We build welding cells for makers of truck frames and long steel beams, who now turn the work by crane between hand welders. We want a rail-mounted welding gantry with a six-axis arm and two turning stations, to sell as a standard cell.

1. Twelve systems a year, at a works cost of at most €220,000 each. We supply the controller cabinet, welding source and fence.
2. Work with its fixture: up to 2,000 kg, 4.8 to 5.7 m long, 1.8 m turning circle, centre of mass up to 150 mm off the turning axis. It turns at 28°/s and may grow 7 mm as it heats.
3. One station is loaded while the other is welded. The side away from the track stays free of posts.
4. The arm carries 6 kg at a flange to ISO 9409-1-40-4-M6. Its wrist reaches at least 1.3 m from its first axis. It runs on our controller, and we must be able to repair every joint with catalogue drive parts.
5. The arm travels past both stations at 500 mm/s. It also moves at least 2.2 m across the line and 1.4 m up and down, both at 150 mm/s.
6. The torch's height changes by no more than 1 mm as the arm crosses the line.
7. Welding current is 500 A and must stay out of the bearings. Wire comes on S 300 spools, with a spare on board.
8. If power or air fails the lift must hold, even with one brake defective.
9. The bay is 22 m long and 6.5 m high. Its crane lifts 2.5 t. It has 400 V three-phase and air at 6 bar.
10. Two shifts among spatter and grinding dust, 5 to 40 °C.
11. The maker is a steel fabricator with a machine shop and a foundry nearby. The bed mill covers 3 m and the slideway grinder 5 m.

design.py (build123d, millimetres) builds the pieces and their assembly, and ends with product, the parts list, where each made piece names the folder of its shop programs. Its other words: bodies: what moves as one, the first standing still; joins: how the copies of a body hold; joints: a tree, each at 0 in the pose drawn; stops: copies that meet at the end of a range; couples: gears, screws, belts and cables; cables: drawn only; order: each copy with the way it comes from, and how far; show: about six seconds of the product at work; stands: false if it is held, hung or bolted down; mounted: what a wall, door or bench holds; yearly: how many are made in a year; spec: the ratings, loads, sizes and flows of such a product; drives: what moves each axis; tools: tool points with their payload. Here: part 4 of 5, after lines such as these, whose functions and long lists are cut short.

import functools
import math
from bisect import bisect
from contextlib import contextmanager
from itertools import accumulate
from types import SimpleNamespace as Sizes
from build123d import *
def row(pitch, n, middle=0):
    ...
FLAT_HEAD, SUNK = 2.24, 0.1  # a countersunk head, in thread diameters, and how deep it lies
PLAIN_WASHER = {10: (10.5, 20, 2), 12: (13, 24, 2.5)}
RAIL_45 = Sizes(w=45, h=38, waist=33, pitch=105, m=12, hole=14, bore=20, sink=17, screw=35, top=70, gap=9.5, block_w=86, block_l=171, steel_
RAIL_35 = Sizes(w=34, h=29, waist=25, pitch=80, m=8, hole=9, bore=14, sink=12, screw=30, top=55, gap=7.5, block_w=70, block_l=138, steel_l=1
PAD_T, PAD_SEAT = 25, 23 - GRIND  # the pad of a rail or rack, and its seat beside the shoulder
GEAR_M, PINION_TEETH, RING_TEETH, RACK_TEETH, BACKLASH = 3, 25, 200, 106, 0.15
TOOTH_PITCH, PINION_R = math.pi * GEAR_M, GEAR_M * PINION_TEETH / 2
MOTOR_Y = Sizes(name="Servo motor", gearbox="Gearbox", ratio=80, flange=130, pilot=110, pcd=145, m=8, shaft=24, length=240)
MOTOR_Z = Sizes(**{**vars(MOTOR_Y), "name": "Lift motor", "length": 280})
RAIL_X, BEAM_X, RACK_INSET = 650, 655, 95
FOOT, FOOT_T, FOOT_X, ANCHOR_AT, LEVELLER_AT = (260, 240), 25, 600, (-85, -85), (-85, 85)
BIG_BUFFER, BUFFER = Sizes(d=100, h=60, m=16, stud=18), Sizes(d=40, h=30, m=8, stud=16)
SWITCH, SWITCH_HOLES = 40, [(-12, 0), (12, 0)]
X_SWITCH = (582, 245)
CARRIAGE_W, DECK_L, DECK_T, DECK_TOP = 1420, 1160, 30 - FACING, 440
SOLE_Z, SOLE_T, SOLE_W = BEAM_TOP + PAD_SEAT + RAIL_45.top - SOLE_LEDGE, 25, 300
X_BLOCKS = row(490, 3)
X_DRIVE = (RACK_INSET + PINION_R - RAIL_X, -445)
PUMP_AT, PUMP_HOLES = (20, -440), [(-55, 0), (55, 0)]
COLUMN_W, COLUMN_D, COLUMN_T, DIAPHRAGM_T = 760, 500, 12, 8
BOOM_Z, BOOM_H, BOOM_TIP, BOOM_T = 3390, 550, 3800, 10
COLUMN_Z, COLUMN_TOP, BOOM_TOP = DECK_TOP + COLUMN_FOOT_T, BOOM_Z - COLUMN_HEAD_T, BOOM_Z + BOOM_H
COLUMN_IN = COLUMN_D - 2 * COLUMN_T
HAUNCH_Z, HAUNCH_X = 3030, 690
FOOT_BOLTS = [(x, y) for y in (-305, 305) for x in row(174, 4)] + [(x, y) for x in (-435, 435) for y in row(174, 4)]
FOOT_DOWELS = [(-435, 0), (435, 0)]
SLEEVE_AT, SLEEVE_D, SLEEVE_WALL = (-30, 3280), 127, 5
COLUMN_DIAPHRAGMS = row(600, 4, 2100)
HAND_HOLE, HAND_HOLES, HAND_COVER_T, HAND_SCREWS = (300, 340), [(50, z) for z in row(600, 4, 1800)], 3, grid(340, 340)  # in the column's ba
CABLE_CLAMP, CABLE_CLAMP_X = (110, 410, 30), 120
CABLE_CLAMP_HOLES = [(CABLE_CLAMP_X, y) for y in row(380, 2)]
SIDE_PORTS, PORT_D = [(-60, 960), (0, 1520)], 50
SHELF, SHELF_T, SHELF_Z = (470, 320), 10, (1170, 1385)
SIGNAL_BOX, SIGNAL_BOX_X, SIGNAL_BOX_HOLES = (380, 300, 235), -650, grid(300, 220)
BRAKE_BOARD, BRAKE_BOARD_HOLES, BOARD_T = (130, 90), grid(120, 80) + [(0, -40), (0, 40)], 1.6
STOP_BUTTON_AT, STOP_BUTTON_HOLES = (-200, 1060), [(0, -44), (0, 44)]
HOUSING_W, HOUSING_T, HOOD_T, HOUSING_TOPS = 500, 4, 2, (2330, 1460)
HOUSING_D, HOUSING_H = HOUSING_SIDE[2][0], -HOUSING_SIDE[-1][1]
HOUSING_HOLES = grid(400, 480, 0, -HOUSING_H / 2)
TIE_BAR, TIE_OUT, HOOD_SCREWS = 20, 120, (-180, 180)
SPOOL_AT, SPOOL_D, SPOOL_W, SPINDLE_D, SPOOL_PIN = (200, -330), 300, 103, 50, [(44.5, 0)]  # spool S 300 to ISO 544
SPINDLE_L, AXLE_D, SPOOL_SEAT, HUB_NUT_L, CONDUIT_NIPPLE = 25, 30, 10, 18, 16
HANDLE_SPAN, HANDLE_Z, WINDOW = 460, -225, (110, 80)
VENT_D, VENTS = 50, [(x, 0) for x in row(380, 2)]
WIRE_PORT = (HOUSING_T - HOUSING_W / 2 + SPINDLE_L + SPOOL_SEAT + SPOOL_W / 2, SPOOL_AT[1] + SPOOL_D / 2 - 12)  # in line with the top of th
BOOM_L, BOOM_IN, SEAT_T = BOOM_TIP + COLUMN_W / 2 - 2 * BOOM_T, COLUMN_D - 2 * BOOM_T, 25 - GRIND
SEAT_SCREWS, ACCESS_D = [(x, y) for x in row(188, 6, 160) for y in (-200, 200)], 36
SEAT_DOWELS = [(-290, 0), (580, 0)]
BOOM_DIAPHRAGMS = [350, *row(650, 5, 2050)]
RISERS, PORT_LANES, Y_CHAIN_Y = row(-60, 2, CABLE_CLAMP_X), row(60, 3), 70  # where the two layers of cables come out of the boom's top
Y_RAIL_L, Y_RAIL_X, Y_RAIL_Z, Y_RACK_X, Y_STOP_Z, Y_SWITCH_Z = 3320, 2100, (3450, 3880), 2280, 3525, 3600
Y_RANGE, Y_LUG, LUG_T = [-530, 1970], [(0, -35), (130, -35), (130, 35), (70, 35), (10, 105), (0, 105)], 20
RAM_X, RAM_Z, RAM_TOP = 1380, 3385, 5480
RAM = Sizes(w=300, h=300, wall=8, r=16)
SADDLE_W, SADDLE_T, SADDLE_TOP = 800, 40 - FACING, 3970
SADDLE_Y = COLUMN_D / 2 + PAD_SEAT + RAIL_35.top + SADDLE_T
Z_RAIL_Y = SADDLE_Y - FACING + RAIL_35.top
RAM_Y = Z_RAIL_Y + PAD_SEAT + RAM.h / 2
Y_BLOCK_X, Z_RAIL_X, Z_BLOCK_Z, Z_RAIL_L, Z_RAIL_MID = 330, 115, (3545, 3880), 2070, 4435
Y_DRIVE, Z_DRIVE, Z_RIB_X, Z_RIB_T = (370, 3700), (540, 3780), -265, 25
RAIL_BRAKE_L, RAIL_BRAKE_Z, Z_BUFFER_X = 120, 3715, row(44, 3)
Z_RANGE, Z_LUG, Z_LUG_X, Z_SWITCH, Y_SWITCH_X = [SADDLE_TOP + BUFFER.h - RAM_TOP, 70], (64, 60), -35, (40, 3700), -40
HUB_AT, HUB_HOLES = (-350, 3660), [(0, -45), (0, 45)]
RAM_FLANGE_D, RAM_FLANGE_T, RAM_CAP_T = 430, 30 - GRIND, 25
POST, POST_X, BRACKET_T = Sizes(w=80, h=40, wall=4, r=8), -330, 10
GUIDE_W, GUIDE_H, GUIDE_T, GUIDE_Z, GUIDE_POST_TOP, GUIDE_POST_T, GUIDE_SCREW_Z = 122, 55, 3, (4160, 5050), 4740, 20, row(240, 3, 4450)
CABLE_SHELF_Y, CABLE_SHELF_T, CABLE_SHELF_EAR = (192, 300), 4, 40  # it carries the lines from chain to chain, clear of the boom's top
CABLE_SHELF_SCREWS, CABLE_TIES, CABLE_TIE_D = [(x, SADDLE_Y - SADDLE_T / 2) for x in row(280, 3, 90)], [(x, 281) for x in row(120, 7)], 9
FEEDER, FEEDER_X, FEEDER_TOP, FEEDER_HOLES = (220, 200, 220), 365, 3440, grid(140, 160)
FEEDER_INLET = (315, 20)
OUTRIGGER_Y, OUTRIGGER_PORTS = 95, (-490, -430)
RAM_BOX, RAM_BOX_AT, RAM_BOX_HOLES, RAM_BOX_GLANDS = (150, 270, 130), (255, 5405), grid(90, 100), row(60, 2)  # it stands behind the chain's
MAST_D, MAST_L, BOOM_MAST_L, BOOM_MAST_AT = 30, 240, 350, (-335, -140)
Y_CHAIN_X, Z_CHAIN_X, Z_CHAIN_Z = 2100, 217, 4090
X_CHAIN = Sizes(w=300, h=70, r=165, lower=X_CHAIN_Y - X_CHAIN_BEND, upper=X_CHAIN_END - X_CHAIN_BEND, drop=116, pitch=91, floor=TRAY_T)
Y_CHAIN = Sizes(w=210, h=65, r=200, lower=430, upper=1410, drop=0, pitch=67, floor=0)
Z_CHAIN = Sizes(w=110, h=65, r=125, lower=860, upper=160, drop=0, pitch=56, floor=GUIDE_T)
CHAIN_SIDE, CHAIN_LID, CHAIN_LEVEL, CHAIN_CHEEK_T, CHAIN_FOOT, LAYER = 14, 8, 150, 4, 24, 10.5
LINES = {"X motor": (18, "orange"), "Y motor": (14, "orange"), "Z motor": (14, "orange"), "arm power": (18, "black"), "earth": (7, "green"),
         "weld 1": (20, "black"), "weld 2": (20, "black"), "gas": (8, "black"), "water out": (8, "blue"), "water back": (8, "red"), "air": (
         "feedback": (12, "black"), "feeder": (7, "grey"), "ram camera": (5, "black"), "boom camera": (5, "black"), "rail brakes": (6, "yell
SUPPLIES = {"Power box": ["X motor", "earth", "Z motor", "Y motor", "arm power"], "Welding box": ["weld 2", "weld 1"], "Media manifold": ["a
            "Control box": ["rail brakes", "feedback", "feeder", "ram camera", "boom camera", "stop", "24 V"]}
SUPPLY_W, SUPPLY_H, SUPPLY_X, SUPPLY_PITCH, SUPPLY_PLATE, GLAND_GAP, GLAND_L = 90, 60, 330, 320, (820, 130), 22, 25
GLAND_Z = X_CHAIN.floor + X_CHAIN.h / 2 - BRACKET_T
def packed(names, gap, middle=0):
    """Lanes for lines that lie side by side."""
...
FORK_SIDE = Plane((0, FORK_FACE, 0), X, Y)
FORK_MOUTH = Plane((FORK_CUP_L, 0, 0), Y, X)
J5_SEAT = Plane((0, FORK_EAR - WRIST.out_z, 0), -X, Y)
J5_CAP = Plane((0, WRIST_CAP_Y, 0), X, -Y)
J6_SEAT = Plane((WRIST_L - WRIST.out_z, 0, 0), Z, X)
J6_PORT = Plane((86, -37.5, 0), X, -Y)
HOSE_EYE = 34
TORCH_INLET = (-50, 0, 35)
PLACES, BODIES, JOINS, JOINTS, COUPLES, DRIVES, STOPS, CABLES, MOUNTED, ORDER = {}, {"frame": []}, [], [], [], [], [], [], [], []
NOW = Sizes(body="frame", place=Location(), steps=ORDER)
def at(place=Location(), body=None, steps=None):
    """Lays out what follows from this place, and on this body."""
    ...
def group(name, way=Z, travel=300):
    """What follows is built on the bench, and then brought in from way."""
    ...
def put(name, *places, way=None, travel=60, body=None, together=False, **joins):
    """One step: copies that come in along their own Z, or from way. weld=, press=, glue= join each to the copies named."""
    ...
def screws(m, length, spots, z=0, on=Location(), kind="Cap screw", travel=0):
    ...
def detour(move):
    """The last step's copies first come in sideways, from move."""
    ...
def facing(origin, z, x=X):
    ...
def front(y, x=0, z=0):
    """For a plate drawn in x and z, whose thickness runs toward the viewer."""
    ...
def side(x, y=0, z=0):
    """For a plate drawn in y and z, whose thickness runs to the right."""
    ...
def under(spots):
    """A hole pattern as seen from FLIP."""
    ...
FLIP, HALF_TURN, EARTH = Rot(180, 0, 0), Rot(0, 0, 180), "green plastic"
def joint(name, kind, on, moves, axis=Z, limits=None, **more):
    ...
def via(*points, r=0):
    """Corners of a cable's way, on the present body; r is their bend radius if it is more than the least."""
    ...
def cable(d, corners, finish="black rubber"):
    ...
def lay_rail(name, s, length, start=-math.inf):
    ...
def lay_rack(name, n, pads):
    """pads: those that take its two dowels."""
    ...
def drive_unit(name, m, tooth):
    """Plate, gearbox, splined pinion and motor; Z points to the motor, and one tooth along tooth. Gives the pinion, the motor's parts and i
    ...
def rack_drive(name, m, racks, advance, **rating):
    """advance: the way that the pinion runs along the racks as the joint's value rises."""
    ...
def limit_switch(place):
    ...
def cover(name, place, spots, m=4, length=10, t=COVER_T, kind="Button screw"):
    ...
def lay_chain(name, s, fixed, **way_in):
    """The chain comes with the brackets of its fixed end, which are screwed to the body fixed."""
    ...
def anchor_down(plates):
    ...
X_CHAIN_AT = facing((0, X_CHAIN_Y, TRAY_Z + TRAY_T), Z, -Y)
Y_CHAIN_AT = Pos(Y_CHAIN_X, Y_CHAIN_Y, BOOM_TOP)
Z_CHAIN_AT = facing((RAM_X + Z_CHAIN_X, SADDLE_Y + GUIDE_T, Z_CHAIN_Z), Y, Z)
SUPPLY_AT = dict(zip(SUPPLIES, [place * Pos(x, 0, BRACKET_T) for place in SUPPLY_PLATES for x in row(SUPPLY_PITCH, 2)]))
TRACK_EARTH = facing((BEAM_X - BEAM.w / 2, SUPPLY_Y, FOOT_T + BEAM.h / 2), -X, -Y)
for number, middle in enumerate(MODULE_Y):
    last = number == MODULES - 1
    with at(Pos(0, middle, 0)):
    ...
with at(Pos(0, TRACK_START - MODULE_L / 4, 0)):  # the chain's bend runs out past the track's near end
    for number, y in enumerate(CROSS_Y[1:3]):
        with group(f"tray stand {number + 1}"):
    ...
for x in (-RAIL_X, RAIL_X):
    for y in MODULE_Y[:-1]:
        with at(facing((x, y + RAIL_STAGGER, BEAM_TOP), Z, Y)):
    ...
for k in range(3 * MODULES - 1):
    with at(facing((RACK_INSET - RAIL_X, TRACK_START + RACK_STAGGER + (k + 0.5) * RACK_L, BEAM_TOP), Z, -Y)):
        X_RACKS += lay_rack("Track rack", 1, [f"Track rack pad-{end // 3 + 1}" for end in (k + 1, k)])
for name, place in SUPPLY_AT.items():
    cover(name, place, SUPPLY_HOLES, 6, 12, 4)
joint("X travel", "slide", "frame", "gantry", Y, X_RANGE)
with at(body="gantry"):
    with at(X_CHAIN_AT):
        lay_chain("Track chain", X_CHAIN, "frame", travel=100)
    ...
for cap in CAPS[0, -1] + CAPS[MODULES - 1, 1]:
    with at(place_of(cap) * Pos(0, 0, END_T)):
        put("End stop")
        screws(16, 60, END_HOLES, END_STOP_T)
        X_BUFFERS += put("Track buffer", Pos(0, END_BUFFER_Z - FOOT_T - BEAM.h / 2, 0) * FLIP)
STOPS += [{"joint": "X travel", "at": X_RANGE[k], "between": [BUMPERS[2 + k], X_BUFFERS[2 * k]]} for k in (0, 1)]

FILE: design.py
with at(body="gantry"):
    with group("column"):
        back = put("Column back", front(COLUMN_D / 2))
        wall = put("Column wall side", side(-COLUMN_W / 2), way=-Y, weld=back)
        inner = put("Column diaphragm", *[Pos(0, 0, z) for z in COLUMN_DIAPHRAGMS], way=-Y, travel=500, weld=back + wall)
        pit = put("Column pit side", side(COLUMN_W / 2 - COLUMN_T), weld=back + inner)
        haunch = put("Haunch plate", facing((COLUMN_W / 2, 0, HAUNCH_Z), HAUNCH.cross(Y), HAUNCH), way=-Y, travel=500, weld=back)
        face = put("Column front", front(-COLUMN_IN / 2), weld=wall + pit + haunch)
        put("Lifting sleeve", front(COLUMN_D / 2, *SLEEVE_AT), travel=520, weld=back + face)
        head = put("Column head", Pos(0, 0, COLUMN_TOP), weld=back + face + wall)
        foot = put("Column foot", Pos(0, 0, DECK_TOP), way=-Z, weld=back + face + wall + pit)
        for turn, flank, end in ((Location(), pit, back), (HALF_TURN, wall, face)):
            put("Gusset", *[turn * front(y + COLUMN_T / 2, COLUMN_W / 2, COLUMN_Z) for y in (-200, 200)], way=Z, weld=foot + flank)
            put("Gusset", *[turn * side(x - COLUMN_T / 2, COLUMN_D / 2, COLUMN_Z) for x in (-348, 348)], way=Z, weld=foot + end)
        COLUMN_EARTH = facing((-COLUMN_W / 2, 40, SIDE_PORTS[0][1]), -X, -Y)
        put("Earth stud", COLUMN_EARTH, weld=wall)
        shelves = put("Shelf", *[Pos(0, 0, z) for z in SHELF_Z], way=-X, weld=wall)
        put("Shelf cheek", *[front(y + SHELF_T / 2, -COLUMN_W / 2, SHELF_Z[0]) for y in (-140, 140)], way=-Z, weld=wall + shelves[:1])
    put("Column grommet", *[facing((-COLUMN_W / 2, y, z), -X, Y) for y, z in SIDE_PORTS], snap=wall)
    put("Dowel 16x50", *[Pos(x, y, DECK_TOP - 22) for x, y in FOOT_DOWELS], press=deck)
    for k, out in enumerate((-Y, Y, -X, X)):
        screws(24, 55, FOOT_BOLTS[4 * k:4 * k + 4], COLUMN_Z, kind="Hex bolt", travel=450)
        detour(out * 900)
    put("Dowel 16x40", *[Pos(x, y, BOOM_Z - 20) for x, y in SEAT_DOWELS], press=head)
    with group("boom"):
        seat = put("Boom seat", Pos(0, 0, BOOM_Z))
        bottom = put("Boom bottom", Pos(0, 0, BOOM_Z), way=X, weld=seat)
        far = put("Boom web", front(COLUMN_D / 2, 0, BOOM_Z), way=Y, weld=seat + bottom)
        inner = put("Boom diaphragm", side(BOOM_DIAPHRAGMS[0], 0, BOOM_Z + SEAT_T), way=Z, travel=550, weld=seat + far)
        inner += put("Boom diaphragm", *[side(x, 0, BOOM_Z + BOOM_T) for x in BOOM_DIAPHRAGMS[1:]], way=Z, travel=550, weld=bottom + far)
        webs = far + put("Boom web", front(-BOOM_IN / 2, 0, BOOM_Z), weld=seat + bottom + inner)
        top = put("Boom top", Pos(0, 0, BOOM_TOP - BOOM_T), weld=webs)
        put("Boom end", side(-COLUMN_W / 2, 0, BOOM_Z), way=-X, weld=webs + top)
        put("Boom end", side(BOOM_TIP - BOOM_T, 0, BOOM_Z), weld=webs + top + bottom)
        Y_RAILS = [facing((Y_RAIL_X, COLUMN_D / 2, z), Y) for z in Y_RAIL_Z]
        Y_RACK_AT = facing((Y_RACK_X, COLUMN_D / 2, Y_DRIVE[1] + PINION_R), Y)
        # Pads and shoulders are stitched to the finished box from one straight jig, which leaves little to grind.
        put("Boom rail pad", *Y_RAILS, weld=far)
        put("Rail shoulder", *Y_RAILS, weld=far)
        strip = put("Boom rack pad", Y_RACK_AT, weld=far)
        put("Rack shoulder", Y_RACK_AT, weld=far)
        Y_ENDS = [RAM_X + Y_RANGE[0] - SADDLE_W / 2 - BUFFER.h, RAM_X + Y_RANGE[1] + SADDLE_W / 2 + BUFFER.h]
        put("Boom stop", *[side(x, COLUMN_D / 2, Y_STOP_Z) for x in (Y_ENDS[0] - LUG_T, Y_ENDS[1])], way=Y, weld=far)
        put("Limit cam", *[facing((RAM_X + Y_SWITCH_X + x, COLUMN_D / 2, Y_SWITCH_Z), Y) for x in Y_RANGE], weld=far)
        put("Boom mast", Pos(*BOOM_MAST_AT, BOOM_TOP), weld=top)
        for place in Y_RAILS:
            with at(place):
                lay_rail("Boom rail", RAIL_35, Y_RAIL_L)
        with at(Y_RACK_AT):
            Y_RACKS = lay_rack("Boom rack", 3, 2 * strip)
    put("Cap screw M20x50", *[Pos(x, y, BOOM_Z + SEAT_T) for x, y in SEAT_SCREWS], travel=600)
    put("Access plug", *[Pos(x, y, BOOM_TOP) for x, y in SEAT_SCREWS], snap=top)
    put("Grommet", *[Pos(x, y, BOOM_TOP) for x, y in BOOM_PORTS], snap=top)
    put("Camera", Pos(*BOOM_MAST_AT, BOOM_TOP + BOOM_MAST_L))
    Y_BUFFERS = [put("Buffer", facing((x, COLUMN_D / 2 + Y_BUFFER_OUT, Y_STOP_Z), way, Y))[0] for x, way in zip(Y_ENDS, (X, -X))]
    with at(Pos(0, 0, COLUMN_DIAPHRAGMS[-1] - CABLE_CLAMP[2])):
        put("Cable clamp", way=-Z, travel=280)
        detour(Y * 600)
        screws(6, 40, CABLE_CLAMP_HOLES, 0, FLIP, travel=280)
        detour(Y * 600)
    for place in [facing((x, COLUMN_D / 2, z), Y) for x, z in HAND_HOLES] + [facing((x, 0, BOOM_Z + BOOM_H / 2), out, Y) for x, out in ((-COLUMN_W / 2, -X), (BOOM_TIP, X))]:
        cover("Hand cover", place, HAND_SCREWS, 6, 12, HAND_COVER_T)
    put("Grease pump", Pos(*PUMP_AT, DECK_TOP))
    screws(8, 20, moved(PUMP_HOLES, *PUMP_AT), DECK_TOP + 8)
    with at(Pos(SIGNAL_BOX_X, 0, SHELF_Z[1] + SHELF_T)):
        box = put("Signal box")
        put("Box grommet", side(SIGNAL_BOX[0] / 2, 0, SIDE_PORTS[1][1] - SHELF_Z[1] - SHELF_T), travel=20, snap=box)
        screws(6, 12, SIGNAL_BOX_HOLES, 2, kind="Button screw")
        put("Brake board", Pos(0, 0, 14), travel=240)
        screws(3, 10, BRAKE_BOARD_HOLES, 14 + BOARD_T)
        put("Signal box lid", Pos(0, 0, SIGNAL_BOX[2]))
        screws(6, 12, LID_HOLES, SIGNAL_BOX[2] + 2, kind="Button screw")
    with at(facing((-COLUMN_W / 2, *STOP_BUTTON_AT), -X, Y)):
        put("Stop button")
        screws(5, 12, STOP_BUTTON_HOLES, 4)
    for number, z in enumerate(HOUSING_TOPS):
        with at(facing((0, -COLUMN_D / 2, z), Z, -Y)):  # X points out from the column
            with group(f"spool housing {number + 1}", X):
                back = put("Housing back", side(0))
                left = put("Housing side", front(HOUSING_T - HOUSING_W / 2), weld=back)
                spindle = facing((SPOOL_AT[0], HOUSING_T - HOUSING_W / 2, SPOOL_AT[1]), Y)
                put("Spindle", spindle, weld=left)
                ties = put("Tie bar", *[facing((TIE_OUT, 0, level), Z, Y) for level in (-TIE_BAR, -HOUSING_H)], way=Y, weld=left)
                put("Housing side", front(HOUSING_W / 2), way=Y, weld=back + ties)
            put("Conduit gland", side(0, *WIRE_PORT))
            screws(8, 16, HOUSING_HOLES, HOUSING_T, side(0))
            with at(spindle * Pos(0, 0, SPINDLE_L), f"spool {number + 1}"):
                braked = put("Hub axle", body="gantry") + put("Spool hub", together=True)
                put("Wire spool", Pos(0, 0, SPOOL_SEAT), travel=150)
                put("Hub nut", Pos(0, 0, SPOOL_SEAT + SPOOL_W))
                joint(NOW.body, "hinge", "gantry", NOW.body, holds_by=braked)
            with group(f"hood {number + 1}", X, 420):
                hood = put("Hood")
                put("Sight pane", HOOD_SLOPE.location * FLIP, glue=hood)
                put("Vent plug", *[HOOD_CHIN.location * Pos(x, y, HOOD_T) for x, y in VENTS], snap=hood)
                put("Handle", side(HOUSING_D + HOOD_T, 0, HANDLE_Z))
                screws(6, 12, [(y, 0) for y in row(HANDLE_SPAN, 2)], 0, side(HOUSING_D, 0, HANDLE_Z) * FLIP, "Button screw")
            screws(6, 12, [(TIE_OUT, y) for y in HOOD_SCREWS], HOOD_T, kind="Button screw")
            screws(6, 12, [(TIE_OUT, y) for y in HOOD_SCREWS], HOUSING_H + HOOD_T, FLIP, "Button screw")

# ---- Saddle and ram
joint("Y cross", "slide", "gantry", "saddle", X, Y_RANGE)
joint("Z lift", "slide", "saddle", "ram", Z, Z_RANGE)

with at(Pos(RAM_X, 0, 0), "saddle"):
    for x in (-Y_BLOCK_X, Y_BLOCK_X):
        put("Boom block", *[facing((x, COLUMN_D / 2 + PAD_SEAT, z), Y) for z in Y_RAIL_Z], way=X, travel=BOOM_TIP - RAM_X - x + 100)
    with group("saddle and ram", Y):
        with at(Pos(0, RAM_Y, 0), "ram"):
            tube = put("Ram tube", Pos(0, 0, RAM_Z))
            RAM_FLANGE = put("Ram flange", Pos(0, 0, RAM_Z - RAM_FLANGE_T), way=-Z, weld=tube)
            RAM_CAP = put("Ram cap", Pos(0, 0, RAM_TOP), weld=tube)
            Z_RAILS = [facing((way * Z_RAIL_X, -RAM.h / 2, Z_RAIL_MID), -Y, Z * way) for way in (-1, 1)]
            Z_RACK_AT = facing((-RAM.w / 2, Z_DRIVE[0] + PINION_R - RAM_Y, Z_RAIL_MID), -X, -Z)
            put("Ram rail pad", *Z_RAILS, weld=tube)
            strip = put("Ram rack pad", Z_RACK_AT, weld=tube)
            put("Limit cam", *[facing((Z_SWITCH[0], -RAM.h / 2, Z_SWITCH[1] - z), -Y, Z) for z in Z_RANGE], weld=tube)
            put("Ram mast", Pos(-10, 0, RAM_TOP + RAM_CAP_T), weld=RAM_CAP)
            CHAIN_LUG = front(SADDLE_Y + GUIDE_T + Z_CHAIN.h + 2 * Z_CHAIN.r + BRACKET_T - RAM_Y, 0, CHAIN_LUG_Z)
            put("Chain lug", CHAIN_LUG, way=X, weld=tube)
            put("Feeder bracket", Pos(0, 0, FEEDER_TOP), way=X, weld=tube)
            outrigger = put("Outrigger", Pos(0, OUTRIGGER_Y, RAM_Z + 15), way=-X, weld=tube)
            RAM_EARTH = facing((RAM.w / 2, 20, 4560), X, Z)
            put("Earth stud", RAM_EARTH, weld=tube)
            BOX_PLATE = facing((RAM_BOX_AT[0], RAM.h / 2, RAM_BOX_AT[1]), Y)
            put("Box plate", BOX_PLATE, weld=tube)
            for place in Z_RAILS:
                with at(place):
                    lay_rail("Ram rail", RAIL_35, Z_RAIL_L)
            with at(Z_RACK_AT):
                Z_RACKS = lay_rack("Ram rack", 2, 2 * strip)
        for name, z in (("Ram block", Z_BLOCK_Z[0]), ("Rail brake", RAIL_BRAKE_Z), ("Ram block", Z_BLOCK_Z[1])):
            put(name, *[facing((x, Z_RAIL_Y, z), -Y, Z) for x in (-Z_RAIL_X, Z_RAIL_X)], way=Z, travel=RAM_TOP - z + 100)
        with group("saddle", -Y):
            SADDLE = put("Saddle", front(SADDLE_Y))
            put("Lift bracket", side(Z_RIB_X), way=Y, weld=SADDLE)
            Z_STOP = facing((Z_LUG_X, SADDLE_Y, RAM_Z + Z_RANGE[1] + BUFFER.h), Z, Y)
            put("Saddle stop", Z_STOP, way=Y, weld=SADDLE)
            put("Guide post", front(SADDLE_Y), way=Z, weld=SADDLE)
            SADDLE_EARTH = facing((-130, SADDLE_Y - SADDLE_T / 2, SADDLE_TOP), Z, -Y)
            put("Earth stud", SADDLE_EARTH, weld=SADDLE)
            post = put("Chain post", Pos(POST_X, SADDLE_Y - SADDLE_T / 2, SADDLE_TOP), weld=SADDLE)
            put("Chain arm", Pos(0, 0, POST_TOP), weld=post)
            Z_BUFFERS = put("Buffer", *[Pos(x, SADDLE_Y - SADDLE_T / 2, SADDLE_TOP) for x in Z_BUFFER_X])[:1] + put("Buffer", Z_STOP * Pos(Z_LUG[0] - 24, 0, 0) * FLIP)
            limit_switch(facing((Z_SWITCH[0], SADDLE_Y, Z_SWITCH[1]), Y))
            limit_switch(front(SADDLE_Y - SADDLE_T, Y_SWITCH_X, Y_SWITCH_Z))
            with at(facing((HUB_AT[0], SADDLE_Y, HUB_AT[1]), Y)):
                put("Sensor hub")
                screws(5, 12, HUB_HOLES, 4)
            cover("Chain guide", facing((Z_CHAIN_X, SADDLE_Y, sum(GUIDE_Z) / 2), Y, -X), GUIDE_SCREWS, 4, 10, GUIDE_T - SUNK, "Flat screw")
            cover("Cable shelf", Pos(0, 0, SADDLE_TOP), CABLE_SHELF_SCREWS, 6, 12, CABLE_SHELF_T)
            with at(NOW.place.inverse() * Z_CHAIN_AT, "ram"):
                lay_chain("Ram chain", Z_CHAIN, "saddle")
        screws(8, 45, Z_BLOCK_SCREWS, SADDLE_T, front(SADDLE_Y))
    screws(8, 50, under(Y_BLOCK_SCREWS), 0, front(SADDLE_Y) * FLIP)
    with at(facing((Y_DRIVE[0], SADDLE_Y, Y_DRIVE[1]), Y, -X)):
        Y_SOCKET = rack_drive("Y cross", MOTOR_Y, Y_RACKS, X, rated=12000, peak=20000, speed=150)
    with at(facing((Z_RIB_X, *Z_DRIVE), -X, -Y)):
        Z_SOCKET = rack_drive("Z lift", MOTOR_Z, Z_RACKS, -Z, rated=16000, peak=24000, speed=150)
    with at(NOW.place.inverse() * Y_CHAIN_AT):
        lay_chain("Boom chain", Y_CHAIN, "gantry", way=X, travel=200)
        screws(6, 25, chain_holes(Y_CHAIN), POST_TOP + BRACKET_T - BOOM_TOP)
    with at(NOW.place.inverse() * Z_CHAIN_AT, "ram"):
        screws(6, 25, chain_holes(Z_CHAIN), Z_CHAIN.h + 2 * Z_CHAIN.r + BRACKET_T)
    with at(Pos(0, RAM_Y, 0), "ram"):
        put("Camera", Pos(-10, 0, RAM_TOP + RAM_CAP_T + MAST_L) * Rot(0, 0, -75))
        put("Ram box", BOX_PLATE * Pos(0, 0, BRACKET_T))
        screws(6, 20, RAM_BOX_HOLES, 0, BOX_PLATE * FLIP, "Button screw")
        put("Wire feeder", Pos(FEEDER_X, 0, FEEDER_TOP), way=-Z)
        screws(8, 20, moved(FEEDER_HOLES, FEEDER_X), FEEDER_TOP + BRACKET_T)
        put("Grommet", *[Pos(x, OUTRIGGER_Y, RAM_Z + 15 + BRACKET_T) for x in OUTRIGGER_PORTS], snap=outrigger)
STOPS += [{"joint": "Y cross", "at": end, "between": SADDLE + [pad]} for end, pad in zip(Y_RANGE, Y_BUFFERS)]
STOPS += [{"joint": "Z lift", "at": end, "between": [part, pad]} for end, part, pad in zip(Z_RANGE, RAM_CAP + RAM_FLANGE, Z_BUFFERS)]


# ---- Arm
def joint_module(name, s, seat, output, other, ratio, reducer, **rating):
    """Builds a joint's drive on the bench and screws it into its seat. output lies on the reducer's output, which belongs to the body other."""
    spinner, flange = name + " rotor", seat.inverse() * output * Pos(0, 0, -s.out_z)
    with at(seat):
        with group(name + " module", travel=30 - s.back_z):
            put(reducer + " case")
            driven = put(reducer + " output", flange, body=other, together=True)
            driver = put(reducer + " input", body=spinner, together=True)
            with at(body=spinner):
                shaft = put(s.name + " rotor shaft", way=-Z)
                screws(s.shaft_m, s.shaft_screw, s.shaft_holes, s.stack - s.stack_z, FLIP)
                magnets = put(s.name + " rotor", way=-Z, travel=100, glue=shaft)
            with group(name + " stator", -Z, 110):
                housing = put(s.name + " motor housing")
                coils = put(s.name + " stator", way=-Z, glue=housing)
            # The bearing is pressed into its shield on the bench. It slides onto the journal with retaining compound and stops short of the shoulder, so no force passes its balls or the reducer.
            with group(name + " shield", -Z, 60):
                shield = put(s.name + " end shield")
                put(s.name + " bearing outer ring", press=shield)
                put(s.name + " bearing inner ring", body=spinner, together=True, glue=shaft)
            put(s.name + " lead sleeve", Pos(*s.lead_hole[0]), way=-Z, glue=shield)
            screws(s.tie_m, s.tie_screw, s.ties, -s.brake_z, FLIP)
            put(s.name + " brake", way=-Z)
            put(s.name + " brake disc", body=spinner, together=True)
            screws(s.brake_m, s.brake_screw, s.brake_holes, -s.back_z, FLIP)
            put(s.name + " encoder ring", way=-Z, body=spinner, glue=shaft)
            put(s.name + " encoder head", way=-Z)
            screws(2, 14, under(s.encoder_holes), ENCODER_H - s.back_z, FLIP)
            if other != "torch":
                put(s.name + " guard tube", way=-Z, travel=45 - s.back_z, body=other, glue=driven)
            put(s.name + " motor plug", way=-Z)
            screws(s.brake_m, s.plug_screw, under(s.plug_hole), PLUG_FOOT_T - s.back_z, FLIP)
        screws(s.m, s.screw, s.holes, s.flange_t)
        joint(spinner, "hinge", NOW.body, spinner)
        (u, v), level, flank = s.lead_hole[0], s.back_z - s.plug_l / 2, s.plug[0] / 2
        for lane, colour in zip(row(s.lead / 3, 3), ("brown", "black", "grey")):  # the three phases
            cable(round(s.lead / 3.2, 1), via((-flank, s.plug_r + lane, level), (u, v + lane, level), (u, v + lane, s.shield_z + 2)), colour + " plastic")
        for hand, colour in ((1, "red"), (2, "blue")):  # the brake's leads
            x, y, z = flank + 1.2 * hand, s.brake / 2 - 2.5, s.back_z - 3 - hand
            cable(0.8, via((flank, y + 4, z), (x, y, z), (x, y, s.back_z)), colour + " plastic")
    COUPLES.append({"follows": spinner, "drive": name, "ratio": ratio, "between": driver + driven, "unit": True})
    DRIVES.append({"joint": name, "by": coils + magnets, "brake": True, **rating})


def pinned_link(name, place, s, outputs):
    """A link gets its diamond pins on the bench, and goes onto the first output. The pilot centres it; the pin's lands lie along the bolt circle, and only clock it."""
    with group("pinned " + name.lower(), Plane(outputs[0]).z_dir, 60):
        link = put(name, place)
        for output in outputs:
            put(f"Diamond pin {s.pin.d}", output * Pos(*s.pin_hole[0]) * FLIP, travel=30, press=link)
    return link


def bolt_link(s, output):
    """The main joints' screws, tightened to 22 kN, bear on washers, which press the casting with 100 MPa."""
    if s is MAIN:
        put(f"Washer M{s.out_m}", *[output * Pos(x, y, s.wall) for x, y in s.out_holes], travel=32)
    screws(s.out_m, s.out_screw, s.out_holes, s.wall + (PLAIN_WASHER[s.out_m][2] if s is MAIN else 0), output)


ARM_OFFSET = SEAT_Z + MAIN.out_z - RECESS + UPPER_ARM_HALF
BASE = facing((RAM_X, RAM_Y, RAM_Z - RAM_FLANGE_T), -Z, -Y)
TURRET = BASE * Rot(0, 0, J1_ANGLE) * facing((0, 0, BASE_H + MAIN.out_z), Y, Z)
UPPER_ARM = TURRET * Pos(TURRET_H, SHOULDER_OUT, ARM_OFFSET) * Rot(0, 0, J2_ANGLE)
ELBOW = UPPER_ARM * Pos(UPPER_ARM_L, 0, -ARM_OFFSET) * Rot(0, 0, J3_ANGLE) * Pos(0, -ELBOW_OFFSET, 0)
FOREARM = ELBOW * ELBOW_FACE.location
FORK = ELBOW * Pos(FOREARM_L - FORK_L, 0, 0) * Rot(90, 0, 0)
HAND = FORK * Pos(FORK_L, 0, 0) * Rot(0, J5_ANGLE, 0)
TOOL = HAND * facing((WRIST_L, 0, 0), X, -Z)
TORCH = TOOL * Pos(0, 0, TORCH_MOUNT_L)
SEATS = [TURRET * J1_SEAT.location, TURRET * J2_SEAT.location, ELBOW * J3_SEAT.location, FOREARM * Pos(0, 0, FOREARM_TUBE_L), HAND * J5_SEAT.location, HAND * J6_SEAT.location]
OUTPUTS = [BASE * BASE_OUTPUT.location, *[UPPER_ARM * on.location for on in ARM_OUTPUTS], FORK * J4_OUTPUT.location, FORK * J5_OUTPUT.location, TOOL]
LINKS = ["ram", "turret", "upper arm", "forearm", "fork", "wrist", "torch"]
LIMITS = [(-170, 170, J1_ANGLE), (-60, 155, J2_ANGLE), (-25, 145, J3_ANGLE), (-180, 180, 0), (-130, 130, J5_ANGLE), (-360, 360, 0)]
for k, (low, high, drawn) in enumerate(LIMITS):
    with at(SEATS[k]):
        joint(f"J{k + 1}", "hinge", LINKS[k], LINKS[k + 1], Z if k else -Z, [low - drawn, high - drawn])
# The shoulder has its whole range with the ram lowered and the elbow open; elsewhere the controller keeps the arm off boom, ram and harness.
JOINTS[-5]["after"] = {"Z lift": -900, "J3": -J3_ANGLE}

with at(body="ram"):
    put("Dowel 10x40", *[BASE * Pos(x, y, -22) for x, y in BASE_PINS], press=RAM_FLANGE)
with group("arm", -Z):
    with at(body="turret"):
        turret = put("Turret", TURRET)
        joint_module("J1", MAIN, SEATS[0], OUTPUTS[0], "ram", -121, "Cycloidal reducer", rated=500, peak=1000, speed=225)
        joint_module("J2", MAIN, SEATS[1], OUTPUTS[1], "upper arm", -121, "Cycloidal reducer", rated=500, peak=1000, speed=190)
        put("Service cap", TURRET * J1_SERVICE.location, travel=160, press=turret)
    with at(body="ram"):
        pinned_link("Arm base", BASE, MAIN, OUTPUTS[:1])
        bolt_link(MAIN, OUTPUTS[0])
        cover("Base connector", BASE * BASE_PAD.location, BASE_BOX_HOLES, 5, 12, 4, "Cap screw")
    with at(body="upper arm"):
        pinned_link("Upper arm", UPPER_ARM, MAIN, OUTPUTS[1:3])
        bolt_link(MAIN, OUTPUTS[1])
    with at(body="forearm"):
        with group("elbow", -Plane(ELBOW).z_dir, 60):
            put("Elbow housing", ELBOW)
            joint_module("J3", MAIN, SEATS[2], OUTPUTS[2], "upper arm", 121, "Cycloidal reducer", rated=400, peak=1000, speed=200)
        with at(body="upper arm"):
            bolt_link(MAIN, OUTPUTS[2])
        cover("Forearm", FOREARM, FOREARM_HOLES, 8, 30, FOREARM_FLANGE_T, "Cap screw")
        joint_module("J4", WRIST, SEATS[3], OUTPUTS[3], "fork", -80, "Wrist reducer", rated=25, peak=56, speed=425)
        put("Lead coupler", FOREARM * COUPLER_SEAT.location, travel=90)
        put("Hose holder", ELBOW * HOSE_PAD.location)
    with at(body="fork"):
        fork = pinned_link("Wrist fork", FORK, WRIST, OUTPUTS[3:5])
        bolt_link(WRIST, OUTPUTS[3])
        with group("wrist", -Plane(FORK).y_dir, 60), at(body="wrist"):
            put("Wrist housing", HAND)
            joint_module("J6", WRIST, SEATS[5], OUTPUTS[5], "torch", -50, "Flange reducer", rated=14, peak=34, speed=629)
            joint_module("J5", WRIST, SEATS[4], OUTPUTS[4], "fork", 80, "Wrist reducer", rated=25, peak=56, speed=425)
        bolt_link(WRIST, OUTPUTS[4])
        # The leads of J5 and J6 are drawn in from the forearm's port and plugged in; then the openings are shut.
        put("Service cap", FORK * FORK_MOUTH.location, travel=9, press=fork)
        detour(Plane(FORK).y_dir * -150)
        cover("Fork cover", FORK * FORK_SIDE.location, FORK_COVER_HOLES)
    with at(body="wrist"):
        cover("Wrist cap", HAND * J5_CAP.location, WRIST_CAP.holes, WRIST_CAP.m, WRIST_CAP.screw, WRIST_CAP.wall, "Cap screw")
        put("Port cap", HAND * J6_PORT.location, press=["Wrist housing-1"])
    put("Port cap", FOREARM * J4_PORT.location, body="forearm", press=["Forearm-1"])
    put("Port cap", ELBOW * ELBOW_PORT.location, body="forearm", press=["Elbow housing-1"])
    for link, place in (("turret", TURRET * J2_CAP.location), ("forearm", ELBOW * J3_CAP.location)):
        with at(body=link):
            cover("Motor cap", place, MAIN_CAP.holes, MAIN_CAP.m, MAIN_CAP.screw, MAIN_CAP.wall)
    with at(body="upper arm"):
        for on in ARM_COVERS:
            cover("Arm cover", UPPER_ARM * on.location, ARM_COVER_HOLES)
with at(body="ram"):
    for pair, out in ((BASE_BOLTS[:2], Y), (BASE_BOLTS[2:], -Y)):
        screws(16, 50, pair, BASE_T - 2, BASE)
        detour(out * 900)
with at(body="torch"):
    pinned_link("Torch mount", TOOL, WRIST, OUTPUTS[5:])
    bolt_link(WRIST, TOOL)
    put("Torch body", TORCH)
    put("Torch neck", TORCH, together=True)


# ---- Positioners
STOCK_EARTH = facing((STOCK_W / 2 - STOCK_T, BOX_AT[0] + 130, BOX_AT[1]), -X, -Y)


def stock_housing(kind, z, right_side):
    with group(f"{kind.lower()} housing {len(PLACES.get(kind + ' foot', [])) + 1}"):
        foot = put(kind + " foot", Pos(0, 0, z - FACED_FLANGE_T))
        face = put(kind + " front", front(STOCK_FRONT_T), way=Z, weld=foot)
        sides = put(kind + " side", side(-STOCK_W / 2), way=-X, weld=foot + face) + put(right_side, side(STOCK_W / 2 - STOCK_T), weld=foot + face)
        back = put(kind + " back", front(STOCK_D), way=Y, travel=100, weld=foot + sides)
        put("Earth stud", STOCK_EARTH, weld=sides[1:])
        put("Stock roof", Pos(0, 0, STOCK_TOP - STOCK_T), weld=face + sides + back)
        if kind == "Headstock":
            put("Gear guard", front(0, 0, GUARD_Z), weld=face)  # tacked on once the face is milled


def table(name, ring_name, faceplate):
    with at(front(0, 0, TABLE_Z)):
        with group(name):
            put(faceplate, Pos(0, 0, RING_H + INSULATOR_T), body=name)
            put("Insulating disc", Pos(0, 0, RING_H), way=-Z, body=name)
            put(ring_name + " inner ring", way=-Z)
            wheel = put(ring_name + " outer ring", body=name, together=True)
            with at(body=name):
                put("Insulating bush", *[Pos(x, y, RING_SINK) for x, y in RING_OUTER_HOLES], way=-Z, travel=80)
                screws(16, 70, RING_OUTER_HOLES, BUSH_HEAD[1] - RING_SINK, FLIP)
        screws(16, 65, RING_INNER_HOLES, STOCK_FRONT_T, FLIP, travel=STOCK_D + 50)
        joint(name, "hinge", NOW.body, name)
    return wheel


def close_stock(box, eyes):
    cover("Hatch cover", facing((0, STOCK_D, 0), Y, -X), HATCH_SCREWS, 6, 12, HATCH_T)
    cover("Connector box", box, BOX_HOLES, 6, 12, 4)
    put("Lifting eye", *[Pos(x, y, STOCK_TOP) for x, y in eyes])
    cable(5, via(*[(box * Pos(12, -24, z)).position for z in (0, -40)], (STOCK_EARTH * Pos(*EARTH_LUG)).position), EARTH)


for number, y in enumerate(HEADSTOCK_Y):
    name = f"table {number + 1}"
    with at(Pos(TABLE_X, y, 0)):
        with group(f"pedestal {number + 1}"):
            base = put("Pedestal base", Pos(0, 0, FOOT_T))
            feet = put("Levelling plate", *[Pos(u, v) * Rot(0, 0, 180 * (u > 0)) for u, v in PEDESTAL_FEET], way=-Z, weld=base)
            faces = put("Pedestal face", front(STOCK_T), front(STOCK_D), way=Z, weld=base)
            sides = put("Pedestal side", side(-PEDESTAL_W / 2), side(PEDESTAL_W / 2 - STOCK_T), way=Z, travel=600, weld=base + faces)
            put("Pedestal rib", *[side(x - STOCK_T / 2) for x in PEDESTAL_RIBS], way=-Y, weld=base + faces[:1])
            put("Pedestal head", Pos(0, 0, PEDESTAL_TOP), weld=faces + sides)
        anchor_down(feet)
        for out in (front(0), facing((0, STOCK_D, 0), Y, -X)):
            screws(16, 30, PEDESTAL_BOLTS, 0, out, "Hex bolt")
        stock_housing("Headstock", HEADSTOCK_Z, "Headstock port side")
        screws(16, 45, STOCK_BOLTS, HEADSTOCK_Z, kind="Hex bolt")
        for x, z in BRUSHES:
            cover("Earth brush", front(0, x, z), BRUSH_HOLES, 8, 20, 8, "Cap screw")
        wheel = table(name, "Geared bearing", "Faceplate")
        with at(facing((0, STOCK_FRONT_T, TABLE_DRIVE_Z), Y, Z)):
            unit = drive_unit(name, MOTOR_Y, Z)
        COUPLES += [{"follows": name + " pinion", "drive": name, "ratio": RING_TEETH / PINION_TEETH, "between": unit.pinion + wheel}, unit.gearing]
        DRIVES.append({"joint": name, "by": unit.motor, "brake": True, "rated": 3600, "peak": 6000, "speed": 28})
        close_stock(side(STOCK_W / 2, *BOX_AT), ROOF_HOLES)
        put("Rating plate", front(0, *RATING_PLATE_AT), glue=[f"Headstock front-{number + 1}"])
        socket = (NOW.place.inverse() * unit.socket).position
        cable(14, via((STOCK_W / 2, BOX_AT[0] + 18, BOX_AT[1]), (260, BOX_AT[0] + 18, BOX_AT[1]), (260, socket.Y, socket.Z), socket), "orange rubber")
        for (x, z), drop in zip(BRUSHES, (-14, 14)):
            cable(18, via((STOCK_W / 2, BOX_AT[0] - 10, BOX_AT[1] + drop), (x * 0.7, BOX_AT[0] - 10, BOX_AT[1] + drop), (x, 130, z), (x, 0, z)))

BED_RAIL_AT = facing((-BED_SIDE, 0, BED_RAIL_Z), -X, Y)
BED_STOPS = [facing((-BED_SIDE, end * BED_STOP_Y, BED_STOP_Z), Y * -end, -X) for end in (-1, 1)]
for number, (y, setting) in enumerate(zip(BED_Y, TAILSTOCK_AT)):
    name = f"tailstock {number + 1}"
    with at(Pos(TABLE_X, y, 0)):
        with group(f"bed {number + 1}"):
            deck = put("Bed deck", Pos(0, 0, FOOT_T + BED_BEAM.h))
            put("Bed way", *[facing((x, 0, BED_TOP - BED_WAY[1]), Z, Y) for x in (-BED_WAY_X, BED_WAY_X)], weld=deck)
            beams, feet = [], []
            for turn in (Location(), HALF_TURN):
                beams += put("Bed beam", turn * front(BED_L / 2 - BED_DECK_T, -BED_BEAM_X, FOOT_T + BED_BEAM.h / 2), way=-Z, weld=deck)
                feet += put("Levelling plate", *[turn * Pos(-BED_FOOT_X, along, 0) for along in row(BED_L - 600, 2)], way=-Z, weld=beams[-1:])
                put("Bed rail pad", turn * BED_RAIL_AT, weld=beams[-1:])
                put("Bed stop", *[turn * place * Pos(0, 0, -LUG_T) for place in BED_STOPS], way=Plane(turn).x_dir * -1, weld=beams[-1:])
            for turn in (Location(), HALF_TURN):
                put("Bed end", turn * front(BED_DECK_T - BED_L / 2, 0, FOOT_T + BED_BEAM.h / 2), weld=beams + deck)
        anchor_down(feet)
        for turn in (Location(), HALF_TURN):
            with at(turn * BED_RAIL_AT):
                lay_rail("Bed rail", RAIL_35, BED_RAIL_L)
            buffers = [put("Buffer", turn * place * Pos(BED_BUFFER_OUT, 0, 0))[0] for place in BED_STOPS]
            with at(Pos(0, setting, 0) * turn, name):
                for along in BED_BLOCKS:
                    put("Bed block", BED_RAIL_AT * Pos(along, 0, PAD_SEAT), way=Y, travel=BED_L)
                cover("Tailstock cheek", facing((-CHEEK_X, 0, 0), -X, -Y), BED_BLOCK_SCREWS, 8, 35, CHEEK[2], "Cap screw")
        ends = [TAILSTOCK_REACH - setting, -TAILSTOCK_REACH - setting]
        STOPS += [{"joint": name, "at": end, "between": [f"Tailstock cheek-{2 * number + 2}", stop]} for end, stop in zip(ends, buffers)]
        with at(Pos(0, setting + STOCK_D / 2, 0) * HALF_TURN, name):
            stock_housing("Tailstock", TAILSTOCK_Z, "Tailstock side")
            screws(12, 40, TAILSTOCK_BOLTS, TAILSTOCK_Z)
            # It is pushed up to the work by hand. Its two clamps hold about 3 kN, and so give way when hot work grows or shrinks.
            levers = put("Clamp lever", *[facing((x, along, BED_TOP + LEVER_STUD), Z, Y) for x, along in LEVERS])
            joint(name, "slide", "frame", name, -Y, ends[::-1], holds_by=[levers[0], f"Bed way-{2 * number + 2}"])
            table(f"tail {number + 1}", "Idle bearing", "Tail faceplate")
            close_stock(facing((TAIL_BOX_AT[0], STOCK_D, TAIL_BOX_AT[1]), Y), ROOF_HOLES[1:])
            put("Beacon pole", Pos(*BEACON_AT, STOCK_TOP))
            put("Beacon lamp", Pos(*BEACON_AT, STOCK_TOP), together=True)
            cable(6, via(*[(TAIL_BOX_AT[0], along, TAIL_BOX_AT[1]) for along in (STOCK_D, BEACON_AT[1])], (*BEACON_AT, TABLE_Z), (*BEACON_AT, STOCK_TOP - STOCK_T)), "grey rubber")


# ======== Cable ways

def way(body, *points, place=Location(), r=0):
    with at(place, body):
        return via(*points, r=r)


def bent(corners, r):
    """The same way, with no bend tighter than r."""
    return [(body, point, max(r, own)) for body, point, own in corners]


def beside(corners, across, u, v):
    """One lane of a bundle whose middle runs through corners; it starts u along across."""
    ways = [(b[1] - a[1]).normalized() for a, b in zip(corners, corners[1:])]
    shift, lane = across * u + ways[0].cross(across) * v, []
    for (body, point, r), a, b in zip(corners, ways[:1] + ways, ways + ways[-1:]):
        mitre, inward = (a + b).normalized(), b - a * a.dot(b)
        lane.append((body, point + shift - a * (shift.dot(mitre) / a.dot(mitre)), r - shift.dot(inward) / inward.length if inward.length > 1e-3 else 0))
        shift -= mitre * 2 * shift.dot(mitre)
    return lane


def line(name, corners):
    cable(LINES[name][0], corners, LINES[name][1] + " rubber")


def through_chain(s, place, fixed, moving, lane, lift=0):
    """lane: across the chain; lift: toward the inside of its bend."""
    low, high, end, r = s.h / 2 + lift, s.h / 2 + 2 * s.r - lift, s.lower - s.upper, s.r - lift
    corners = way(fixed, (0, lane, low), place=place) + way(moving, (s.lower + r, lane, low), (s.lower + r, lane, high), place=place, r=r)
    sag = [(s.lower - 10, lane, high), (end + CHAIN_LEVEL, lane, high - s.drop)] if s.drop else []
    return corners + way(moving, *sag, (end, lane, high - s.drop), place=place)


def to_column(name):
    """From its gland, level into the track chain, and up through the deck."""
    box = next(box for box, names in SUPPLIES.items() if name in names)
    lane, gland = TRACK_LANES[name], (SUPPLY_AT[box] * Pos(packed(SUPPLIES[box], GLAND_GAP)[name], SUPPLY_W / 2 + GLAND_L, GLAND_Z)).position
    return (way("frame", gland, (lane, gland.Y, gland.Z)) + through_chain(X_CHAIN, X_CHAIN_AT, "frame", "gantry", lane)
            + way("gantry", (lane, 0, DECK_TOP - DECK_T - X_CHAIN.h / 2), (lane, 0, 700)))


def up_column(name):
    layer, lane = BOOM_LANES[name]
    aside = [] if layer else [(RISERS[0], lane - Y_CHAIN_Y, COLUMN_DIAPHRAGMS[-2])]
    return way("gantry", *aside, *[(RISERS[layer], Y_CHAIN_Y + lane, z) for z in (COLUMN_DIAPHRAGMS[-1] - 100, BOOM_TOP + 70)])


def to_saddle(name):
    """Through the clamp in the column, over the hump on the boom, and through the boom chain."""
    layer, lane = BOOM_LANES[name]
    lift = LAYER * (2 * layer - 1)
    x, y, z = RISERS[0], Y_CHAIN_Y + lane, BOOM_TOP + lift
    hump = way("gantry", (x + 190, y, z + 135), (x + 650, y, z + 2 * LAYER), (Y_CHAIN_X - 300, y, z + 2 * LAYER), (Y_CHAIN_X - 100, y, z + Y_CHAIN.h / 2))
    return up_column(name) + hump + through_chain(Y_CHAIN, Y_CHAIN_AT, "gantry", "saddle", lane, lift)


def on_saddle(*points):
    return way("saddle", *points, place=Pos(RAM_X, 0, 0))


def on_ram(*points, r=0):
    return way("ram", *points, place=Pos(RAM_X, RAM_Y, 0), r=r)


def hang(name, y, z):
    """The loop from the boom chain's end, down to y and z."""
    layer, lane = BOOM_LANES[name]
    lift = LAYER * (2 * layer - 1)
    return to_saddle(name) + bent(on_saddle((LOOP_X + 2 * lift, Y_CHAIN_Y + lane, POST_TOP - Y_CHAIN.h / 2 - lift), (LOOP_X + 2 * lift, y, z)), 100)

def up_ram_chain(name, lift):
    """Along the saddle's top, and under the guide post into the chain."""
    middle = bent(on_saddle((0, *SADDLE_RUN), (Z_CHAIN_X, *SADDLE_RUN), (Z_CHAIN_X, UP_Y, SADDLE_RUN[1]), (Z_CHAIN_X, UP_Y, Z_CHAIN_Z)), 80)
    return beside(middle, -Y, RAM_LANES[name], lift)[:-1] + through_chain(Z_CHAIN, Z_CHAIN_AT, "saddle", "ram", RAM_LANES[name], lift)


def ram_lift(name):
    return LAYER * (1 - 2 * BOOM_LANES[name][0])


def to_ram(name):
    return hang(name, SADDLE_RUN[0] - RAM_LANES[name], SADDLE_RUN[1] - ram_lift(name)) + up_ram_chain(name, ram_lift(name))


def to_feeder(name):
    middle = on_ram((Z_CHAIN_X, DOWN_Y, 4600), (Z_CHAIN_X, DOWN_Y, 4400), (Z_CHAIN_X, FEEDER_INLET[1], 3900), (Z_CHAIN_X, FEEDER_INLET[1], 3585),
                    (*FEEDER_INLET, FEEDER_TOP + 50), (*FEEDER_INLET, FEEDER_TOP), r=110)
    return to_ram(name) + beside(middle, X, RAM_LANES[name], ram_lift(name))


def lug(place):
    return (place * Pos(*EARTH_LUG)).position


def into(socket, body, x=-12, out=90):
    return way(body, (x, 0, out), (x, 0, 0), place=socket)


def in_box(x, y, lane):
    """From a terminal of the brake board, through the box's wall into the column."""
    z = SIDE_PORTS[1][1] + lane[1]
    return way("gantry", (SIGNAL_BOX_X + x, y, SHELF_Z[1] + SHELF_T + 14 + BOARD_T), (SIGNAL_BOX_X + x, y, z), (-520, lane[0], z), (-220 + 3 * lane[1], lane[0], z))


def out_low(y, z):
    """Down inside the column, and out through its lower port."""
    port = (SIDE_PORTS[0][0] + y, SIDE_PORTS[0][1] + z)
    return way("gantry", (-250, *port), (-420, *port))


LOOP_X, SADDLE_RUN = -480, (235, SADDLE_TOP + 26)
UP_Y = SADDLE_Y + GUIDE_T + Z_CHAIN.h / 2
DOWN_Y = UP_Y + 2 * Z_CHAIN.r - RAM_Y
HOOD_Z, HARNESS_Y = RAM_Z - RAM_FLANGE_T - BASE_PORT_Z, 350  # the harnesses hang behind the circle that the shoulder sweeps
X_PORT = (SIDE_PORTS[0][0] - 10, SIDE_PORTS[0][1])
line("X motor", to_column("X motor") + way("gantry", (TRACK_LANES["X motor"], *X_PORT), (X_DRIVE[0], *X_PORT)) + into(X_SOCKET, "gantry"))
line("24 V", to_column("24 V") + in_box(-54, 0, (-12, 8))[::-1])
line("stop", to_column("stop") + in_box(-22, 35, (0, 0))[::-1])
line("Y motor", to_column("Y motor") + hang("Y motor", 290, 4060) + on_saddle((Y_DRIVE[0] + 12, 290, 4060)) + into(Y_SOCKET, "saddle", out=267))
line("Z motor", to_column("Z motor") + hang("Z motor", 480, 4100) + into(Z_SOCKET, "saddle"))
for name in ("weld 1", "weld 2", "gas", "water out", "water back", "feeder"):
    line(name, to_column(name) + to_feeder(name))
for name, port, hood, z, sag in zip(("arm power", "feedback"), OUTRIGGER_PORTS, BASE_HOODS, (3520, 3545), (2945, 3070)):
    x, end = Z_CHAIN_X + RAM_LANES[name], -BASE_PAD_Y - hood
    line(name, to_column(name) + to_ram(name) + on_ram((x, DOWN_Y + LAYER, z), (x, 200, z), (-220, 200, z), (port, OUTRIGGER_Y, z))
         + on_ram((port, OUTRIGGER_Y, sag), (end, HARNESS_Y, sag), r=(end - port) * 0.6) + on_ram((end, HARNESS_Y, HOOD_Z), (end, BASE_HOOD_L, HOOD_Z)))
HUB_FACE = (HUB_AT[0], SADDLE_Y + 40)
line("24 V", in_box(54, -15, (0, 12)) + hang("24 V", 410, 4100) + on_saddle((-430, 400, 3800), (HUB_AT[0] - 15, 392, 3760), (HUB_AT[0] - 15, 392, HUB_AT[1] + 35)))
for name, y in (("air", 376), ("rail brakes", 386)):
    z, inner = RAIL_BRAKE_Z + 40, Z_RAIL_X - RAIL_35.block_w / 2
    line(name, to_column(name) + hang(name, y, 4030) + on_saddle((-185, y, 4030), (-185, y, z), (-inner - RAIL_35.block_w, y, z)))
    line(name, on_saddle((-inner, y, z), (inner, y, z)))
cable(5, on_saddle((HUB_AT[0] + 25, 388, HUB_AT[1] + 4), (-215, 388, HUB_AT[1] + 4), (-185, 378, 3635), (-50, 378, 3635), (-10, 378, Z_SWITCH[1]),
                   (Z_SWITCH[0] - SWITCH / 2, 378, Z_SWITCH[1])), "yellow rubber")
cable(5, on_saddle((HUB_AT[0] + 25, 394, HUB_AT[1] - 4), (-190, 394, HUB_AT[1] - 4), (-190, 394, Y_SWITCH_Z), (-190, 305, Y_SWITCH_Z), (Y_SWITCH_X - SWITCH / 2, 305, Y_SWITCH_Z)), "yellow rubber")
cable(6, on_saddle((*HUB_FACE, HUB_AT[1] + 20), (HUB_AT[0], 440, HUB_AT[1] + 20), (-600, 440, 3930)) + into(Z_SOCKET, "saddle", 18, 60), "grey rubber")
cable(6, on_saddle((HUB_AT[0] + 15, 392, HUB_AT[1] + 35), (HUB_AT[0] + 15, 392, 4000), (-260, 392, 4000), (-220, 310, 4010), (-150, 310, 4075), (Y_DRIVE[0] - 18, 310, 4075))
      + into(Y_SOCKET, "saddle", 18, 282), "grey rubber")
cable(6, in_box(54, 25, (12, 0)) + out_low(10, 10) + into(X_SOCKET, "gantry", 18, 120), "grey rubber")
cable(6, in_box(22, 35, (0, -12)) + out_low(14, 0) + way("gantry", (-410, STOP_BUTTON_AT[0], 960), (-410, STOP_BUTTON_AT[0], STOP_BUTTON_AT[1] - 34)), "yellow rubber")
cable(5, in_box(-43, -35, (-12, -8)) + way("gantry", (-150, 80, 700), (-150, 80, 370), (100, 80, 370), (100, X_SWITCH[1], 370), (380, X_SWITCH[1], SOLE_Z - 15),
                                           (X_SWITCH[0] - SWITCH / 2, X_SWITCH[1], SOLE_Z - 15)), "yellow rubber")
cable(6, in_box(20, -35, (10, -12)) + out_low(8, -12) + way("gantry", (-410, -275, 840), (-290, -275, 800), (-200, -300, 720), (PUMP_AT[0], -330, 700), (PUMP_AT[0], PUMP_AT[1] + 44, 700)), "grey rubber")
for s in (-1, 1):
    x, y = PUMP_AT
    cable(6, way("gantry", (x + s * 34, y, 490), (x + s * 200, y, 490), (x + s * 200, y, 240), (s * 380, X_BLOCKS[0] - 40, 240), (s * (RAIL_X - RAIL_45.block_w / 2), X_BLOCKS[0] - 40, 240)), "white plastic")
# Welding wire: off the upper spool into a roller conduit, which may be bent to 70. The lower spool is the spare.
WIRE_X, WIRE_Z, NIPPLE_Y = WIRE_PORT[0], HOUSING_TOPS[0] + WIRE_PORT[1], CONDUIT_NIPPLE - COLUMN_IN / 2
cable(1.2, way("gantry", (WIRE_X, -COLUMN_D / 2 - SPOOL_AT[0], WIRE_Z), (WIRE_X, NIPPLE_Y, WIRE_Z)), "copper")
line("wire", bent(way("gantry", (WIRE_X, NIPPLE_Y, WIRE_Z), (WIRE_X, -120, WIRE_Z)) + to_feeder("wire"), 85))
# Protective earth: from the power box to the track and to the column, and from there on to saddle and ram.
line("earth", way("frame", (0, -SUPPLY_W / 2, GLAND_Z), (0, -SUPPLY_W, GLAND_Z), place=SUPPLY_AT["Power box"]) + way("frame", lug(TRACK_EARTH)))
line("earth", to_column("earth") + way("gantry", (TRACK_LANES["earth"], -62, 900)) + out_low(-2, -16) + way("gantry", lug(COLUMN_EARTH)))
line("earth", way("gantry", lug(COLUMN_EARTH)) + out_low(-2, 16)[::-1] + hang("earth", 300, 4000) + on_saddle((-150, 300, 4000), lug(SADDLE_EARTH)))
line("earth", on_saddle(lug(SADDLE_EARTH), (-110, SADDLE_RUN[0] - RAM_LANES["earth"], SADDLE_RUN[1] - LAYER)) + up_ram_chain("earth", LAYER)
     + on_ram((Z_CHAIN_X + RAM_LANES["earth"], DOWN_Y - LAYER, 4740), lug(RAM_EARTH)))
# Network leads of the two cameras.
BOOM_EYE, RAM_EYE = ((place * Pos(*CAMERA_PLUG)).position for place in PLACES["Camera"])
BOX_GLAND = (RAM_BOX_AT[0] + RAM_BOX_GLANDS[0], RAM.h / 2 + BRACKET_T + RAM_BOX[2] / 4)
line("boom camera", to_column("boom camera") + up_column("boom camera")
     + way("gantry", (0, 60, BOOM_TOP + 5), (BOOM_MAST_AT[0] + 20, BOOM_MAST_AT[1], BOOM_TOP + 5), BOOM_EYE - (35, 0, 50), BOOM_EYE))
line("ram camera", to_column("ram camera") + to_ram("ram camera")
     + on_ram((Z_CHAIN_X + RAM_LANES["ram camera"], DOWN_Y - LAYER, 4660), (160, 60, 4620), (156, 125, 4620), (156, 125, 5080), (*BOX_GLAND, 5180),
              (*BOX_GLAND, RAM_BOX_AT[1] - RAM_BOX[1] / 2 - GLAND_L)))
line("ram camera", on_ram((*BOX_GLAND, RAM_BOX_AT[1] + RAM_BOX[1] / 2 + GLAND_L), (*BOX_GLAND, 5610), (110, 130, RAM_TOP + RAM_CAP_T + 5), (10, -20, RAM_TOP + RAM_CAP_T + 5),
                          (10, -20, RAM_EYE.Z - 50)) + way("ram", RAM_EYE))
# Torch hose: a slack loop behind the arm, then along the forearm.
cable(22, on_ram((FEEDER_X + 10, FEEDER[1] / 2 + 30, FEEDER_TOP - FEEDER[2] / 2), (FEEDER_X + 30, 520, FEEDER_TOP - FEEDER[2] / 2), r=150)
      + way("upper arm", (150, -560, 0), (UPPER_ARM_L + 60, -330, 0), place=UPPER_ARM, r=160)
      + way("forearm", (-260, 0, HOSE_EYE), (300, 0, HOSE_EYE), place=ELBOW * HOSE_PAD.location, r=120)
      + way("torch", (TORCH_INLET[0] - 150, *TORCH_INLET[1:]), TORCH_INLET, place=TORCH))


def round_motor(link, seat, turn):
    """Past the back of a main joint's brake, and in a loop under its cap to the mouth of its shaft."""
    return way(link, (60, 0, MAIN.back_z), (48, 0, CAP_LOOP[link]), (0, 0, CAP_LOOP[link]), place=seat * Rot(0, 0, turn))


# Each arm motor has a power lead and a screened encoder lead, which run as one bundle through the hollow shafts.
# A wrist lead's plug passes the 14 mm bores beside the other leads; at the base the leads' crimped contacts are latched into the connector.
MAIN_MOUTH, WRIST_MOUTH, COUPLER_Z = MAIN.back_z - ENCODER_H, WRIST.back_z - ENCODER_H, row(COUPLER[2], 2, COUPLER_SEAT.origin.Z)
CAP_LOOP, ARM_TWIST, WRIST_TWIST = {"turret": MAIN_MOUTH - 50, "forearm": MAIN_MOUTH - 30}, 40, 15
ARM_BUNDLE = bent(way("ram", (0, BASE_PAD_Y, BASE_PORT_Z), (0, 0, BASE_PORT_Z), (0, 0, BASE_H - 10), place=BASE)
                  + way("turret", (0, 0, MAIN_MOUTH), (0, 0, MAIN_MOUTH - 35), place=SEATS[0]) + round_motor("turret", SEATS[1], 165)
                  + way("upper arm", (0, 0, 3), (UPPER_ARM_L, 0, 3), place=UPPER_ARM), 26)
ARM_BUNDLE += bent(way("forearm", (0, 0, MAIN_MOUTH + 20), place=SEATS[2]) + round_motor("forearm", SEATS[2], 155)[::-1]
                   + way("forearm", (0, 0, -60), (0, 0, 40), (0, 0, COUPLER_Z[0]), place=FOREARM), 22)
WRIST_BUNDLE = bent(way("forearm", (0, 0, COUPLER_Z[1]), (0, 0, FOREARM_TUBE_L + WRIST_MOUTH), place=FOREARM)
                    + way("fork", (FORK_PORT_X, 0, 0), (FORK_PORT_X, FORK_FACE - 7, 0), (FORK_L, FORK_FACE - 7, 0), place=FORK)
                    + way("wrist", (0, 0, WRIST_MOUTH), place=SEATS[4]), 17)
ARM_LANES = [((0, -10), (-6, -9)), ((2, 9), (-4, 8)), ((-8.4, 0), (-4.6, 4)), ((7.1, 0), (5, 3.8)), ((2.4, 0), (0, 3.6)), ((-2.4, 0), (0, -3.6))]
for k, (lanes, reach) in enumerate(zip(ARM_LANES, (4, 7, 11, 16, 17, 17))):
    s, link = MAIN if k < 3 else WRIST, LINKS[k // 2 * 2 + 1]
    leads = ((s.cable, "orange", Vector(0, s.plug_r, s.back_z - s.plug_l)), (ENCODER_CABLE, "grey", Vector(*s.encoder_plug, s.back_z - ENCODER_H - ENCODER_PLUG[2])))
    for lane, (d, colour, plug) in zip(lanes, leads):
        run = beside(ARM_BUNDLE, Plane(BASE * Rot(0, ARM_TWIST, 0)).x_dir, *lane)[:reach]
        if k > 3:
            cable(d, run, colour + " rubber")
            run = beside(WRIST_BUNDLE, Plane(FOREARM * Rot(0, 0, WRIST_TWIST)).x_dir, *lane)
        last, level = (SEATS[min(k, 4)].inverse() * Pos(run[-1][1])).position, s.back_z - s.plug_l - 3.2 * d
        if k in (0, 2, 4, 5):  # out of the last shaft
            run += way(link, (last.X, last.Y, level), place=SEATS[min(k, 4)])
        if k == 5:  # round the motor of J5
            run += way(link, *[(-35, last.Y + plug.X / 3, z) for z in (level, -34)], place=SEATS[4])
        cable(d, run + way(link, (plug.X, plug.Y, last.Z if k == 1 else level), plug, place=SEATS[k]), colour + " rubber")


# ======== Pieces

BLUE, RED, ORANGE, GREY, DARK = "#0f4c92 paint", "#d21f1f paint", "#e0301e paint", "#46545c paint", "#2b3038 paint"
S355, DC01, ALU, CAST_ALU, IRON = "structural steel S355", "steel DC01", "aluminium 6061-T6", "aluminium A356", "ductile iron"
